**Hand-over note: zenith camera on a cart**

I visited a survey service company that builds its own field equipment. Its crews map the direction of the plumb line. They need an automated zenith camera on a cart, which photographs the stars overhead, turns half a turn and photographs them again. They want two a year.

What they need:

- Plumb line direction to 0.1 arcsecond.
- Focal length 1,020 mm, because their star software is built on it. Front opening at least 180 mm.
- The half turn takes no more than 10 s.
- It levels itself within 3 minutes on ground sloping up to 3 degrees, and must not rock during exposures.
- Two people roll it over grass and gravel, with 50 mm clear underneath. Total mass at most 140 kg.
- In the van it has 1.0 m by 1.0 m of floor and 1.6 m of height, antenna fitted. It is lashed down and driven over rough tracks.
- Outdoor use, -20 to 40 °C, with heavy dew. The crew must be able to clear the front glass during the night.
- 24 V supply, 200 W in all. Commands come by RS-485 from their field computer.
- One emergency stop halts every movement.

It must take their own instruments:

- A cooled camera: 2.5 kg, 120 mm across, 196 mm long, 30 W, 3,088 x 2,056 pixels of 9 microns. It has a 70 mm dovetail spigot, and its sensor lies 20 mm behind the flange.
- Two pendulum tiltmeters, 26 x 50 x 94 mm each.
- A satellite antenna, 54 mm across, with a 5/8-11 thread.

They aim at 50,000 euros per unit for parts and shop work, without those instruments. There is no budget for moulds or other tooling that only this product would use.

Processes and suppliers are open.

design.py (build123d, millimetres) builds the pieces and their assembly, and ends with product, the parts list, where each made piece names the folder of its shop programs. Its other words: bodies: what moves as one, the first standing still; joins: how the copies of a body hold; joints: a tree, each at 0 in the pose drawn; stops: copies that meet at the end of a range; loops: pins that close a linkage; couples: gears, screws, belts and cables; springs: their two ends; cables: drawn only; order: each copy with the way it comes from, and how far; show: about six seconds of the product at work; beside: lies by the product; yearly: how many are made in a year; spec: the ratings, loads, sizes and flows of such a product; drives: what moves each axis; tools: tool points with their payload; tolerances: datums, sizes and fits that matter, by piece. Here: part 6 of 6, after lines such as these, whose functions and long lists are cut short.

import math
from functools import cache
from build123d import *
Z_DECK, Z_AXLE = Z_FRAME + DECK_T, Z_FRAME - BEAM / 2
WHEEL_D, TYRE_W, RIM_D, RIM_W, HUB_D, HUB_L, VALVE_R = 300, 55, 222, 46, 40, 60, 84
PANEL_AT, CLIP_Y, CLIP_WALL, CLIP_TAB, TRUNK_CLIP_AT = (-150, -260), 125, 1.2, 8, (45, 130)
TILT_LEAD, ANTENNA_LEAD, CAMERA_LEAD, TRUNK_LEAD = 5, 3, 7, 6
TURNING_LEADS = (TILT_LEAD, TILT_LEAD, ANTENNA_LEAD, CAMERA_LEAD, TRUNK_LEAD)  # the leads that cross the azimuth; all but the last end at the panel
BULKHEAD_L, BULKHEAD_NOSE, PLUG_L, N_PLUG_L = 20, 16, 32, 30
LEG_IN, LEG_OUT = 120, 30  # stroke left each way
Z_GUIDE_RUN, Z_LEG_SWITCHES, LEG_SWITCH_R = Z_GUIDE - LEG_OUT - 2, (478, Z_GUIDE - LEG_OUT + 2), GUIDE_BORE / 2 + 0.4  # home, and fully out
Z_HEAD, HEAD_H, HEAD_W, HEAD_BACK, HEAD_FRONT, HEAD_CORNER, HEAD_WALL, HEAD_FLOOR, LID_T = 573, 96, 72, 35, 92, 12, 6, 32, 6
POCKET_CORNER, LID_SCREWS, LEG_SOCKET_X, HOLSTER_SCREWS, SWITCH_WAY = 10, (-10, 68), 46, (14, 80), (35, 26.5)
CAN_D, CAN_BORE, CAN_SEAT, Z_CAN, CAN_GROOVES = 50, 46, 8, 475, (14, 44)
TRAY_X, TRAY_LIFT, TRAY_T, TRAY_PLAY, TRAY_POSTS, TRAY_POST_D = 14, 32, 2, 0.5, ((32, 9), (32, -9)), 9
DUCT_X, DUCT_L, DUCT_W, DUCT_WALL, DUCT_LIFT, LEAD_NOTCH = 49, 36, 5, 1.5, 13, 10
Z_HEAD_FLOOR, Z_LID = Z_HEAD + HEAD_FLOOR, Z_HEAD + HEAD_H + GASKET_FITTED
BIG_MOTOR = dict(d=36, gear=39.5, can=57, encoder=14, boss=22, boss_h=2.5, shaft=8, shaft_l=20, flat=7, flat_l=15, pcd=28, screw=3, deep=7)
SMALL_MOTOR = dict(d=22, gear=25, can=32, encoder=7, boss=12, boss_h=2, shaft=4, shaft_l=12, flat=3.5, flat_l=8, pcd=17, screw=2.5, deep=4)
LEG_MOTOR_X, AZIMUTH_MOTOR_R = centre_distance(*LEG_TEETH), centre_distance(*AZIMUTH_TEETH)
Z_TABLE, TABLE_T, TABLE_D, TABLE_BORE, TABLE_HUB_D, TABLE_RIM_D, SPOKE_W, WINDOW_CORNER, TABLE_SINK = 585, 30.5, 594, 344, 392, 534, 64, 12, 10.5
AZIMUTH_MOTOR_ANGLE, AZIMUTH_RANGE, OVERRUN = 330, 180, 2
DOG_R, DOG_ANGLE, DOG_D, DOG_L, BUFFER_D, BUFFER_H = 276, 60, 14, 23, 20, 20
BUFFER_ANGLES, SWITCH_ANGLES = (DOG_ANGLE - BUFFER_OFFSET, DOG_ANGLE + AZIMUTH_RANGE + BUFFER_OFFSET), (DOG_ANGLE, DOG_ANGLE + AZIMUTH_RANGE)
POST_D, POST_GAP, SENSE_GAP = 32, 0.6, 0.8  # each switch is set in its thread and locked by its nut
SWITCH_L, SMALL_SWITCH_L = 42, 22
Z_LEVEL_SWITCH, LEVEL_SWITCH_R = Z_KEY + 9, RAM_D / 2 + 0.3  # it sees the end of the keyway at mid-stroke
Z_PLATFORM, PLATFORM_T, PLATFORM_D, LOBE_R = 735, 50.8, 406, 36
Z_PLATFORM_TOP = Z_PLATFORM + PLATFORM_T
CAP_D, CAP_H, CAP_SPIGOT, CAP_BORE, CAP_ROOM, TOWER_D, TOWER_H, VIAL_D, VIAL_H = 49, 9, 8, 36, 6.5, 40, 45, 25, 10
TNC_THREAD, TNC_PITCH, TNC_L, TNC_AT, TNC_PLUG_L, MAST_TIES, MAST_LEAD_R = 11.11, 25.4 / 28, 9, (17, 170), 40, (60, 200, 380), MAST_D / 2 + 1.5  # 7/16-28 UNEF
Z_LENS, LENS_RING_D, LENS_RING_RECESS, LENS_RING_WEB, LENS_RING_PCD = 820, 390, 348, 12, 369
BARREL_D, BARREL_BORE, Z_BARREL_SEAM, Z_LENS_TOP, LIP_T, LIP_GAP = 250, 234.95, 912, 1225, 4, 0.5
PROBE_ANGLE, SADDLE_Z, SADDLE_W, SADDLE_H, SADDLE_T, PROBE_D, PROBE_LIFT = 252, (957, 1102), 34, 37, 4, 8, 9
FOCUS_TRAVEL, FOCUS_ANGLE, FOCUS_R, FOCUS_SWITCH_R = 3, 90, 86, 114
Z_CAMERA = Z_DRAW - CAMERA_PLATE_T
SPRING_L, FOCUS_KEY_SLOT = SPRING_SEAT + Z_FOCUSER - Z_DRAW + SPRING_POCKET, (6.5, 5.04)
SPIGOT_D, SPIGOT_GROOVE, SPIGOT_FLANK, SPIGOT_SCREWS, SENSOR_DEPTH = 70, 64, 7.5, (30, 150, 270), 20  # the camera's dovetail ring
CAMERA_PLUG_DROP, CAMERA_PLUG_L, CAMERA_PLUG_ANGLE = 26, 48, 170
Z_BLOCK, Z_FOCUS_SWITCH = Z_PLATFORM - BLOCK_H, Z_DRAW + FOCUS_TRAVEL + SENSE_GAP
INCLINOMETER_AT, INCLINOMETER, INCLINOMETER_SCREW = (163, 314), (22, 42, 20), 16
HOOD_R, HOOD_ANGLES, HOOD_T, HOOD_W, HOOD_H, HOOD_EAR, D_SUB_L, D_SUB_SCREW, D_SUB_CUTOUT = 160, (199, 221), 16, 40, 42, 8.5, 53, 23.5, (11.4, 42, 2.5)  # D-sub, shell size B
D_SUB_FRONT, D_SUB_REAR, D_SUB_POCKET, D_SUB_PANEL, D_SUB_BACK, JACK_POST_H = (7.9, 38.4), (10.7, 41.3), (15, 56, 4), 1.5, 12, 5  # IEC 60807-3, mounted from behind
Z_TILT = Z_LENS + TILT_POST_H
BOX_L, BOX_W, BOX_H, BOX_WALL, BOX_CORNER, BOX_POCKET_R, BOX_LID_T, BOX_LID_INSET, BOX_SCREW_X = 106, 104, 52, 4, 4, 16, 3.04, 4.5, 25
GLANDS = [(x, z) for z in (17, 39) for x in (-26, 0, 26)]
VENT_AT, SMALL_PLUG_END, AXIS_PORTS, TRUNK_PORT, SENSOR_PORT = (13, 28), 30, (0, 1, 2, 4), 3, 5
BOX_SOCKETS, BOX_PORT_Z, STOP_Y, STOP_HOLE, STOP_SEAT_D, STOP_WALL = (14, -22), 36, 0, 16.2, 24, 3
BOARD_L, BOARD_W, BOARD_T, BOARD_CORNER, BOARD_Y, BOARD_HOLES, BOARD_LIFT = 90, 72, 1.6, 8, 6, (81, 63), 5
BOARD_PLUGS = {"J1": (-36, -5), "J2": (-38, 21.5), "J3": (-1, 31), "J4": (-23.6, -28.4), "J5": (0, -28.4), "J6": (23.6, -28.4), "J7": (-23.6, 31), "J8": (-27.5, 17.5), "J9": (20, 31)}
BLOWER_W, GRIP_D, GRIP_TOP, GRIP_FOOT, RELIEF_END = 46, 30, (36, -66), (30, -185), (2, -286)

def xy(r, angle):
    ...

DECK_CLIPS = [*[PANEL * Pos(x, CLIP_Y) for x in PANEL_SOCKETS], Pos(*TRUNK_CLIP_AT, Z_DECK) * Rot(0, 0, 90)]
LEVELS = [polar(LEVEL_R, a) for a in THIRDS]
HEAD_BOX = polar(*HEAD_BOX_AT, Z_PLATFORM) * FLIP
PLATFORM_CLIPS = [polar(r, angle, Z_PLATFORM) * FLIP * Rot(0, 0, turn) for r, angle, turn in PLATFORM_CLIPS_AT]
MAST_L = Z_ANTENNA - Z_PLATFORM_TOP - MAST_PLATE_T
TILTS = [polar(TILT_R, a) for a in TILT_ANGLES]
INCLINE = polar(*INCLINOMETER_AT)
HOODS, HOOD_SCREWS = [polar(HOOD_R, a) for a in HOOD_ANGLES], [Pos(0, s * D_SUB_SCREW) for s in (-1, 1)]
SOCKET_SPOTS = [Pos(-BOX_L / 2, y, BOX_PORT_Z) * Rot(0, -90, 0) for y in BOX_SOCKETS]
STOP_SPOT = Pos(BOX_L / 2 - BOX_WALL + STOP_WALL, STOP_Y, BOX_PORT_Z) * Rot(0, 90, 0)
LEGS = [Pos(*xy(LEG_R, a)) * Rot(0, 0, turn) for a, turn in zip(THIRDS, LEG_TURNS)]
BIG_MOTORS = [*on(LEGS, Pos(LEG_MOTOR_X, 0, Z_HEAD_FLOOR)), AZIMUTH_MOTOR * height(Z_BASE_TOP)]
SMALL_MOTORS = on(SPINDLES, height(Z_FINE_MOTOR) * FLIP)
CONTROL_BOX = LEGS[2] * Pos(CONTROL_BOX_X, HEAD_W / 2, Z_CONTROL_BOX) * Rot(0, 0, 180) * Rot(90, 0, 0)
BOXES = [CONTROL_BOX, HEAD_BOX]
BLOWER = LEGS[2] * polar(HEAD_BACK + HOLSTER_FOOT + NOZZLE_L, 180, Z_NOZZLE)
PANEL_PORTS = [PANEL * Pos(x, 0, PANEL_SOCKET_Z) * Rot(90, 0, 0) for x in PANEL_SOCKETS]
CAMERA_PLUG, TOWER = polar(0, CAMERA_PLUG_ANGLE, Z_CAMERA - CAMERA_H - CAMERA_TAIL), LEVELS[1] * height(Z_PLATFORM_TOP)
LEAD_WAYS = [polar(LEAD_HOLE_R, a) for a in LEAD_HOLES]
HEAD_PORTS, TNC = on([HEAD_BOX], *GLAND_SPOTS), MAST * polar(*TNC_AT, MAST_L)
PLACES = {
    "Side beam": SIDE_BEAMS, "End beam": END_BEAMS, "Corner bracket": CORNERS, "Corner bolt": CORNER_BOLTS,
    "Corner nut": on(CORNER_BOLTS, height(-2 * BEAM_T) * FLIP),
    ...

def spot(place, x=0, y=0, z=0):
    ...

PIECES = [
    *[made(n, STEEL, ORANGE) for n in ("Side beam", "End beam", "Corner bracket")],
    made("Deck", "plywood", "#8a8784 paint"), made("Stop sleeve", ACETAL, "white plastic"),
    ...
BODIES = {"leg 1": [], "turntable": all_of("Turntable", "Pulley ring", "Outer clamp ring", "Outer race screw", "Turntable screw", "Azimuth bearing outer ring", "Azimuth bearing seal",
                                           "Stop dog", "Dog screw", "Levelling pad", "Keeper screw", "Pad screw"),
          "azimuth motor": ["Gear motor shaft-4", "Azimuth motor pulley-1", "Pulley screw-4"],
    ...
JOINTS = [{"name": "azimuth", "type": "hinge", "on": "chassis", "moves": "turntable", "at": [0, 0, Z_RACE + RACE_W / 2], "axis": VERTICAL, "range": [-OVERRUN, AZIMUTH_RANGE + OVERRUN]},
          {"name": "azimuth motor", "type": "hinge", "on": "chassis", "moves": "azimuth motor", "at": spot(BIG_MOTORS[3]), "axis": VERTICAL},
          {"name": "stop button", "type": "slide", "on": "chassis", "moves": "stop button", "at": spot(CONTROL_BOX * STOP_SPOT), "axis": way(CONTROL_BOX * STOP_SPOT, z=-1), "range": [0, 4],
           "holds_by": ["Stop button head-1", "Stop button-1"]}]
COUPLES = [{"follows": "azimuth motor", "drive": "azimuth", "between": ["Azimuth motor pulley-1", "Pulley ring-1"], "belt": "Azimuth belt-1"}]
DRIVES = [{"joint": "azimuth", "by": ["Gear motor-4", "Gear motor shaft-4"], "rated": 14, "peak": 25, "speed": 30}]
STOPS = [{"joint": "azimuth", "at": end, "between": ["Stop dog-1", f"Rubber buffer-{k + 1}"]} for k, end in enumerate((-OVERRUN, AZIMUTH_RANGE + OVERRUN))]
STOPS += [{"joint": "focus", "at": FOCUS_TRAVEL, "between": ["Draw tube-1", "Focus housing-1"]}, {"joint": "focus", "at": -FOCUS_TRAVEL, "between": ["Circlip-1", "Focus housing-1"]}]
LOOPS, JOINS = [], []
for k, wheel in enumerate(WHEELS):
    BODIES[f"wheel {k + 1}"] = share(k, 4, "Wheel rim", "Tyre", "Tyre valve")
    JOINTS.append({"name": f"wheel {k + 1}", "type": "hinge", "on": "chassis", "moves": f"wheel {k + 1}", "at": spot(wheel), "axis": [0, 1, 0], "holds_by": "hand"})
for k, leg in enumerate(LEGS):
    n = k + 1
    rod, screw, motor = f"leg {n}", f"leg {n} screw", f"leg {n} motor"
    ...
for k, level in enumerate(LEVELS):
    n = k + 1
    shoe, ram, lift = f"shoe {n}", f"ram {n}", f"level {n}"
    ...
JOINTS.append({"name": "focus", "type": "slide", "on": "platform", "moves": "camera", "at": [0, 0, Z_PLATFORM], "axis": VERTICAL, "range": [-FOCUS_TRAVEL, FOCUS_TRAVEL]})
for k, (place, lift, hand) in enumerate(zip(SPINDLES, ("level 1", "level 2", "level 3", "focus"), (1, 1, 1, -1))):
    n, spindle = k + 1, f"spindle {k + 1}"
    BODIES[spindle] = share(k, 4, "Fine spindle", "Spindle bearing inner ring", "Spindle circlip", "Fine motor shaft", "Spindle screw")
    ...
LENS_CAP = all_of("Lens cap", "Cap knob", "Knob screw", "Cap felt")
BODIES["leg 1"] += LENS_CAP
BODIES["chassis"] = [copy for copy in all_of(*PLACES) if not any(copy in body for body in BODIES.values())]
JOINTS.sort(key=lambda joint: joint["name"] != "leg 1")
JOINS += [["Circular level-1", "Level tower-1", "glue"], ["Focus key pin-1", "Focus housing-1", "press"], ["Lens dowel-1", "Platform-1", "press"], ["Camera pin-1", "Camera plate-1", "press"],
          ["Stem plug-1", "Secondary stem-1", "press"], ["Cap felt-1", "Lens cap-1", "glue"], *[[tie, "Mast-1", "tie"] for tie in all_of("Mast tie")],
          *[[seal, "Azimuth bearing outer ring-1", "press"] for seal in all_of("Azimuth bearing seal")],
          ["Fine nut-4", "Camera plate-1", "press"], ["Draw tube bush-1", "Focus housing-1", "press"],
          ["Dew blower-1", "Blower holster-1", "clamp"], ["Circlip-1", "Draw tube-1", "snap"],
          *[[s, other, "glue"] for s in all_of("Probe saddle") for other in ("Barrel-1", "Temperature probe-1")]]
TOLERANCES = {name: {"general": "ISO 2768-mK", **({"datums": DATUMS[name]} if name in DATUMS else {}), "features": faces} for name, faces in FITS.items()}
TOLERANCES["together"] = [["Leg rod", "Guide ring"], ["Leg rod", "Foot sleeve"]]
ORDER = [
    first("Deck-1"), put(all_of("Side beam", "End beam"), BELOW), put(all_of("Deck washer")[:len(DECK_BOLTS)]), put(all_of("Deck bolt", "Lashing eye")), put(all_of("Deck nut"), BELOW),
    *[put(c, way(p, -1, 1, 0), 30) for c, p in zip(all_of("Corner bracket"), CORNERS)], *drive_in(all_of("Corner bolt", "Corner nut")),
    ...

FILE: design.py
def cable(d, colour, *runs):
    """Each run is a body and the corners that it carries; every corner is rounded as widely as its neighbours allow."""
    corners = [(body, Vector(*corner)) for body, run in runs for corner in run]
    legs = [b - a for (_, a), (_, b) in zip(corners, corners[1:])]
    needs = [0, *[math.tan(math.radians(a.get_angle(b)) / 2) + 1e-6 for a, b in zip(legs, legs[1:])], 0]
    room = [leg.length / (a + b) for leg, a, b in zip(legs, needs, needs[1:])]
    stations = [(*corners[0], legs[0])]
    for k in range(1, len(legs)):
        body, corner = corners[k]
        cut = needs[k] * min(room[k - 1], room[k], 150)
        stations += [(body, corner - legs[k - 1].normalized() * cut, legs[k - 1]), (body, corner + legs[k].normalized() * cut, legs[k])]
    stations.append((*corners[-1], legs[-1]))
    stations = [s for s, after in zip(stations, stations[1:]) if (s[1] - after[1]).length > 1] + stations[-1:]
    return {"d": d, "finish": colour, "through": [[body, [round(v, 2) for v in at], [round(v, 4) for v in toward.normalized()]] for body, at, toward in stations]}


def at(place, *corners):
    return [spot(place, *corner) for corner in corners]


def round_about(r, z, *angles):
    return [(*xy(r, a), z) for a in angles]


def board_plug(name, z, dx=0):
    x, y = BOARD_PLUGS[name]
    return x + dx, y + BOARD_Y, z


def inside_box(k, port, plug, dx=0):
    """From a port to a plug on the board: the lower row goes straight in, the upper row comes down on it."""
    x, z = GLANDS[port]
    if port < 3:
        return at(BOXES[k], (x + dx, -BOX_W / 2 + 10, z), (BOARD_PLUGS[plug][0], BOARD_Y - BOARD_W / 2, Z_BOARD_TOP + 4))
    return at(BOXES[k], (x + dx, -BOX_W / 2 + 18, z), (min(x, 14) + dx, -8, z), board_plug(plug, z, dx), board_plug(plug, Z_BOARD_TOP + 5, dx))


def into_box(gland, plug, dx=0, lead_in=45):
    """Through a gland of the control box."""
    return [*at(CONTROL_BOX, (GLANDS[gland][0] + dx, -BOX_W / 2 - lead_in, GLANDS[gland][1])), *inside_box(0, gland, plug, dx)]


def up_to_control_box(gland, plug, x, dx=0):
    """From the deck, past the near leg."""
    return [(x, -270, Z_DECK + 5), (x, -345, Z_DECK + 40), (x, -372, 380), *into_box(gland, plug, dx, 90)]


def down_to_head_box(port, r, dx=0):
    """From the room under the lens ring, through a window of the platform, to a plug."""
    x, z = GLANDS[port]
    return at(HEAD_BOX, (min(x, 8) + dx, -r, Z_PLATFORM - Z_LOOM), (min(x, 8) + dx, -r, z), (x + dx, -BOX_W / 2 - SMALL_PLUG_END, z))


def through_clip(clips, k, *along):
    """Corners on the line of a turning lead's clip."""
    return at(clips[k], *[(0, y, CLIP_WALL + TURNING_LEADS[k] / 2) for y in along])


def to_panel(k, plug_l=PLUG_L - 4):
    """Through a clip on the deck, and up into a plug behind the panel."""
    return [*through_clip(DECK_CLIPS, k, 40, 5, -5, -22), *at(PANEL_PORTS[k], *[(0, 0, -BULKHEAD_L - plug_l - back) for back in (16, 0)])]


def spiral(top, r, turns, pitch):
    return [(top[0] + r * math.sqrt(2) * math.cos(k * math.pi / 2), top[1] + r * math.sqrt(2) * math.sin(k * math.pi / 2), top[2] - k * pitch / 4) for k in range(4 * turns)]


BLACK_CABLE, GREY_CABLE = "black rubber", "#9a9ca0 plastic"
Z_BOARD_TOP, Z_LOOM, Z_LEG_PLUG, Z_LEG_SOCKET, ON_DECK = BOX_WALL + BOARD_LIFT + BOARD_T, 797, Z_LID + LID_T + 32, Z_LID + LID_T - 12, Z_DECK + 3.5
Z_FINE_LEAD, BLOWER_OUTLET = Z_PLATFORM_TOP - CAP_SPIGOT - 4, spot(CONTROL_BOX * SOCKET_SPOTS[0], 0, -22, 66)

# Rails. A 24 V 12 A supply and RS-485 come from the field computer's case to the supply socket, and go on to J1 of the control box's board.
#   +24V (F1, 10 A): only inside the boxes. Legs, azimuth and head move in turn, so it carries 5.8 A at most (three legs at their peak, with the blower off).
#   BLOWER (F2, 3.5 A): the dew blower (J8, 2.5 A), through a MOSFET that the controller turns off while a leg motor runs.  TRUNK (F3, 2.5 A): the head box (J3, 1.9 A at most; its five cores are 24 V, 0 V, the bus and RUN).
#   VS (F4, 0.5 A): switches, sensors, the stop loop, and the board's 5 V converter (controller, RS-485, encoders).
#   RUN (24 V, 35 mA): VS through the stop button's contact (J2). On each board it holds a relay in and a MOSFET on.
#   VM (24 V, 5.4 A at most): +24V through both, so that the button cuts all eight drives even if one of them has failed. The controller sees VM fall, and moves again only on a new command.
#   There are no brakes: the screws lock themselves, and the azimuth lifts no weight.
# Control box, jumpers shut (1 A rated, 1.8 A peak): J4, J5, J6 legs 1 to 3 (motor, encoder, and both switches side by side), J7 azimuth motor and encoder, J9 both azimuth switches, J3 trunk.
# Head box, jumpers open (0.3 A rated, 0.43 A peak): J1 trunk, whose RUN core goes on to J2; J4, J5, J6 levelling motor, encoder and switch; J7 focus motor, encoder and switch;
#   J9 inclinometer and temperature probe. Every axis finds home on its switch, and none runs into a stop.
# Socket panel: the camera (24 V 1.3 A, data, shutter pulse), both tiltmeters (analogue) and the GPS antenna (coaxial, 5 V) go straight to the field computer's case.
# No plug fits a socket with other rails: trunk M12 A 5 pins, camera M12 A 12 pins, tiltmeters M12 B, legs M12 A 8 pins, supply M12 L, the head's axes M8 8 pins, its sensors M8 6 pins.
# The five leads that cross the azimuth are PUR torsion cables, each clipped under the platform and on the deck with the head at mid-travel, so that the loop between twists 90 degrees each way.
# With the trunk's plug and the four behind the panel undone, and the clips opened, the head lifts off.
# A gland that takes several leads has an insert with a hole for each, and the plugs on the boards aren't drawn
CABLES = [
    cable(6, BLACK_CABLE, ("chassis", [*at(LEGS[0], (LEG_SOCKET_X, 0, Z_LEG_PLUG), (LEG_SOCKET_X, 0, 742), (100, -44, 742), (100, -44, 470), (30, -48, 330), (30, -70, ON_DECK)),
                                       (150, -30, ON_DECK), (70, -160, ON_DECK), *up_to_control_box(0, "J4", 64)])),
    cable(6, BLACK_CABLE, ("chassis", [*at(LEGS[1], (LEG_SOCKET_X, 0, Z_LEG_PLUG), (LEG_SOCKET_X, 0, 742), (100, 44, 742), (100, 44, 500), (20, 44, 330), (20, 70, ON_DECK)),
                                       (-200, -20, ON_DECK), (-120, 20, 300), (-110, 130, 270), (-210, 90, ON_DECK + 7), (-160, -60, ON_DECK + 12), (-50, -120, ON_DECK + 10),
                                       *up_to_control_box(1, "J5", -42)])),
    cable(6, BLACK_CABLE, ("chassis", [*at(LEGS[2], (LEG_SOCKET_X, 0, Z_LEG_PLUG), (LEG_SOCKET_X, 0, 765), (185, -50, 765), (205, -60, 610), (110, 30, 450)), *into_box(2, "J6", 0, 110)])),
    cable(5, BLACK_CABLE, ("chassis", [*at(BIG_MOTORS[3], (0, 0, -110), (0, 0, -170)), (120, -150, 330), (50, -170, ON_DECK), *up_to_control_box(3, "J7", 50)])),
    cable(3, GREY_CABLE, ("chassis", [*round_about(DOG_R, Z_TABLE - DOG_L - SENSE_GAP - SWITCH_L, SWITCH_ANGLES[0]), *round_about(DOG_R, 490, SWITCH_ANGLES[0]), *round_about(240, 518, 100),
                                      *round_about(240, 518, 165), *round_about(250, 290, 180), (-250, 90, 270), (-180, 100, ON_DECK), (-170, -40, ON_DECK + 14), (-60, -150, ON_DECK + 6),
                                      *up_to_control_box(5, "J9", -62, 1.6)])),
    cable(3, BLACK_CABLE, ("chassis", [*round_about(DOG_R, Z_TABLE - DOG_L - SENSE_GAP - SWITCH_L, SWITCH_ANGLES[1]), *round_about(DOG_R, 450, SWITCH_ANGLES[1]), (-60, -372, 420), *into_box(5, "J9", -1.6, 90)])),
    cable(TRUNK_LEAD, BLACK_CABLE, ("platform", [*at(HEAD_PORTS[TRUNK_PORT], (0, 0, PLUG_L), (0, 0, PLUG_L + 48)), *through_clip(PLATFORM_CLIPS, 4, 33, 5, -5, -32), *round_about(96, 470, 355), (10, -10, 390)]),
          ("chassis", [(-40, -20, ON_DECK), *through_clip(DECK_CLIPS, 4, 75, 5, -5, -75), (130, -40, ON_DECK + 7), (40, -130, ON_DECK + 7), *up_to_control_box(4, "J3", -52)])),
    cable(CAMERA_LEAD, BLACK_CABLE, ("camera", at(CAMERA_PLUG, *[(CAMERA_PLUG_L + out, 0, -CAMERA_PLUG_DROP) for out in (0, 30)])),
          ("platform", [*at(PLATFORM_CLIPS[3], (0, 32, 280)), *through_clip(PLATFORM_CLIPS, 3, 32, 5, -5, -32), *at(PLATFORM_CLIPS[3], (0, -32, 290)), (-4, -30, 395)]),
          ("chassis", [(110, -80, 420), (170, -90, 330), (60, -20, ON_DECK + 14), (-70, -30, ON_DECK + 14), *to_panel(3)])),
    cable(3.5, BLACK_CABLE, ("chassis", [BLOWER_OUTLET, (*BLOWER_OUTLET[:2], 582), *spiral((*BLOWER_OUTLET[:2], 570), 12, 13, 9), (-60, -425, 440), (60, -380, 370),
                                         *at(BLOWER, (RELIEF_END[0] - 12, -14, RELIEF_END[1] - 45), (RELIEF_END[0], 0, RELIEF_END[1]))])),
    cable(3, "red plastic", ("chassis", at(CONTROL_BOX, (12 - BOX_L / 2, BOX_SOCKETS[1], BOX_PORT_Z), (-30, BOX_SOCKETS[1], BOX_PORT_Z), board_plug("J1", BOX_PORT_Z - 3), board_plug("J1", Z_BOARD_TOP + 5)))),
    cable(2, "red plastic", ("chassis", at(CONTROL_BOX, (12 - BOX_L / 2, BOX_SOCKETS[0], BOX_PORT_Z), board_plug("J8", BOX_PORT_Z), board_plug("J8", Z_BOARD_TOP + 5)))),
    *[cable(2, "red plastic", ("chassis", at(CONTROL_BOX, (STOP_SPOT.position.X - 30, STOP_Y, BOX_PORT_Z + dz), (8, STOP_Y, BOX_PORT_Z + dz),
                                              board_plug("J2", BOX_PORT_Z + dz, -dz), board_plug("J2", Z_BOARD_TOP + 5, -dz)))) for dz in (-2, 2)],
    cable(2, "red plastic", ("platform", at(HEAD_BOX, board_plug("J1", Z_BOARD_TOP + 8, 4), board_plug("J1", 32, 4), board_plug("J2", 32), board_plug("J2", Z_BOARD_TOP + 5)))),
    cable(3, BLACK_CABLE, ("platform", [*at(SMALL_MOTORS[3], (0, 0, -64), (0, 0, -78), (34, 0, -78)), *round_about(128, Z_LOOM + 2, 60, 20), *down_to_head_box(4, 100, -1.6)])),
    cable(3, BLACK_CABLE, ("platform", [*round_about(FOCUS_SWITCH_R, Z_FOCUS_SWITCH + SWITCH_L, FOCUS_ANGLE), *round_about(FOCUS_SWITCH_R, Z_LOOM - 6, FOCUS_ANGLE),
                                        *round_about(134, Z_LOOM - 4, 60, 20), *down_to_head_box(4, 100, 1.6)])),
    cable(3, BLACK_CABLE, ("platform", [*at(INCLINE, (0, 0, Z_LENS + INCLINOMETER[2]), (0, 0, 920)), *at(LEAD_WAYS[1], (0, 0, 920), (0, 0, Z_LENS - LENS_RING_WEB), (0, 0, Z_LOOM - 10)), *down_to_head_box(5, 102, 1.6)[1:]])),
    cable(3, BLACK_CABLE, ("platform", [*round_about(BARREL_D / 2 + PROBE_LIFT, SADDLE_Z[0] - 12, PROBE_ANGLE), *round_about(BARREL_D / 2 + PROBE_LIFT, 893, PROBE_ANGLE), *round_about(136, 893, 274),
                                        *at(LEAD_WAYS[0], (0, 0, 890), (0, 0, Z_LENS - LENS_RING_WEB), (0, 0, Z_LOOM - 3)), *round_about(140, Z_LOOM + 3, 310), *down_to_head_box(5, 102, -1.6)])),

    cable(ANTENNA_LEAD, BLACK_CABLE, ("platform", [*at(TNC, (0, 0, -TNC_PLUG_L), (0, 0, -TNC_PLUG_L - 30), *[(MAST_LEAD_R - TNC_AT[0], 0, z) for z in (-150, 50 - MAST_L, 25 - MAST_L)]),
                                                   *round_about(238, Z_PLATFORM_TOP + 10, 46), *round_about(226, Z_PLATFORM - 8, 53), *through_clip(PLATFORM_CLIPS, 2, 55, 5, -5, -32),
                                                   *round_about(103, 470, 58), (10, 12, 380)]), ("chassis", [(-30, 60, ON_DECK), (-134, 20, ON_DECK + 20), *to_panel(2, N_PLUG_L)])),
]
for leg in LEGS:  # inside each head: from the socket over the lead guide's tray and down its duct, to the motor and to both switches
    duct, tray, beside_motor = HEAD_WALL + (DUCT_W - HEAD_W) / 2, Z_HEAD_FLOOR + TRAY_LIFT, -(BIG_MOTOR["d"] + CAN_BORE) / 4
    CABLES.append(cable(3, BLACK_CABLE, ("chassis", at(leg, (LEG_SOCKET_X + 3, 0, Z_LEG_SOCKET), (LEG_SOCKET_X + 3, 0, tray + 13), *[(LEG_MOTOR_X, duct, z) for z in (tray + 13, tray, Z_HEAD_FLOOR + 11)],
                                                       *[(LEG_MOTOR_X, beside_motor, z) for z in (Z_HEAD_FLOOR + 3, Z_HEAD_FLOOR - 3, 510)], (LEG_MOTOR_X, -16, 498)))))
    for z, s in zip(Z_LEG_SWITCHES, (-1, 1)):
        x, y, under_socket = SWITCH_WAY[0] + 1.4 * s, -SWITCH_WAY[1] - 0.5, LEG_SOCKET_X - 2 + 1.4 * s
        CABLES.append(cable(2.5, BLACK_CABLE, ("chassis", at(leg, (-LEG_SWITCH_R - SMALL_SWITCH_L, 0, z), (-56, 0, z), (-46, -36, z), (x, -36, z + 12), (x, y, max(z + 52, 500)),
                                                             (x, y, tray + 13), (under_socket, 0, tray + 13), (under_socket, 0, Z_LEG_SOCKET)))))
for k, (level, over) in enumerate(zip(LEVELS, ((10,), (120, 80, 40, 5), (290, 320)))):  # each levelling motor, and its switch
    CABLES += [cable(4, BLACK_CABLE, ("platform", [*at(level, (-SMALL_MOTOR["d"] / 2, 0, Z_FINE_LEAD), (-52, 0, Z_FINE_LEAD), (-72, 0, Z_FINE_LEAD)), *round_about(146 + 4 * k, Z_LOOM, *over), *down_to_head_box(k, 104, 1.4)])),
               cable(2.5, BLACK_CABLE, ("platform", [*at(level, (-LEVEL_SWITCH_R - SMALL_SWITCH_L, 0, Z_LEVEL_SWITCH), (-58, 0, Z_LEVEL_SWITCH), (-62, 8, Z_LOOM - 6)),
                                                     *round_about(146 + 4 * k, Z_LOOM - 4, *over), *down_to_head_box(k, 104, -2)]))]
for port, plug in enumerate(("J4", "J5", "J6", "J1", "J7", "J9")):  # the tails of the head box's sockets
    CABLES.append(cable(3, "red plastic", ("platform", [*at(HEAD_PORTS[port], (0, 0, -12 if port == TRUNK_PORT else -8)), *inside_box(1, port, plug)])))
for k, (tilt, hood, s, reach) in enumerate(zip(TILTS, HOODS, (1, -1), (52, 88))):  # from each tiltmeter to its plug on the lens ring, and from the socket through both clips to the panel
    CABLES += [cable(TILT_LEAD, GREY_CABLE, ("platform", [*at(tilt, (-2, 9 * s, Z_TILT - 12), (-2, 61 * s, Z_TILT - 12), (-2, 61 * s, 908)), *at(hood, (0, 0, 908), (0, 0, Z_LENS + JACK_POST_H + HOOD_H))])),
               cable(TILT_LEAD, GREY_CABLE, ("platform", [*at(hood, (0, 0, Z_LENS - D_SUB_PANEL - D_SUB_BACK), (0, 0, 775)), *through_clip(PLATFORM_CLIPS, k, *[s * y for y in (-reach, 30 - reach, 5, 30)]),
                                                          *at(PLATFORM_CLIPS[k], (0, 34 * s, 265)), (-14, 7 * s, 370)]),
                     ("chassis", [(40 + 8 * s, 40, 330), (20 + 8 * s, 90 + 8 * s, ON_DECK + 8), (-182 - 16 * s, -10, ON_DECK + 3), *to_panel(k)]))]

product = {
    "name": "Automated geodetic zenith camera on a cart",
    "yearly": 2,
    "pieces": {name: entry for piece in PIECES for name, entry in piece.items()},
    "bodies": BODIES, "joins": JOINS, "joints": JOINTS, "stops": STOPS, "loops": LOOPS, "couples": COUPLES, "drives": DRIVES,
    "tools": [{"on": "Camera-1", "at": [0, 0, Z_CAMERA - SENSOR_DEPTH], "payload_kg": 2.5}],
    "springs": [{"copy": "Focus spring-1", "from": ["camera", spot(PLACES["Focus spring"][0])], "to": ["platform", spot(PLACES["Focus spring"][0], z=SPRING_L)]}],
    "beside": LENS_CAP,
    "cables": CABLES, "tolerances": TOLERANCES,
    "order": ORDER,
    "show": [{"move": {f"leg {n}": WHEEL_D / 2 - Z_AXLE for n in (1, 2, 3)}, "seconds": 0.9}, {"move": {f"leg {n}": LEG_OUT - 5 for n in (1, 2, 3)}, "seconds": 1.1},
             {"move": {"level 1": 4, "level 2": -4, "level 3": 3}, "seconds": 0.7}, {"move": {"level 1": 0, "level 2": 0, "level 3": 0, "focus": 3}, "seconds": 0.7},
             {"move": {"azimuth": AZIMUTH_RANGE}, "seconds": 1.6}, {"move": {"azimuth": 0, "focus": 0}, "seconds": 1.4}],
    "spec": {"grams": 115000,
             "volts": 24, "watts": 200, "use": "outdoor", "celsius": [-20, 40]},
}
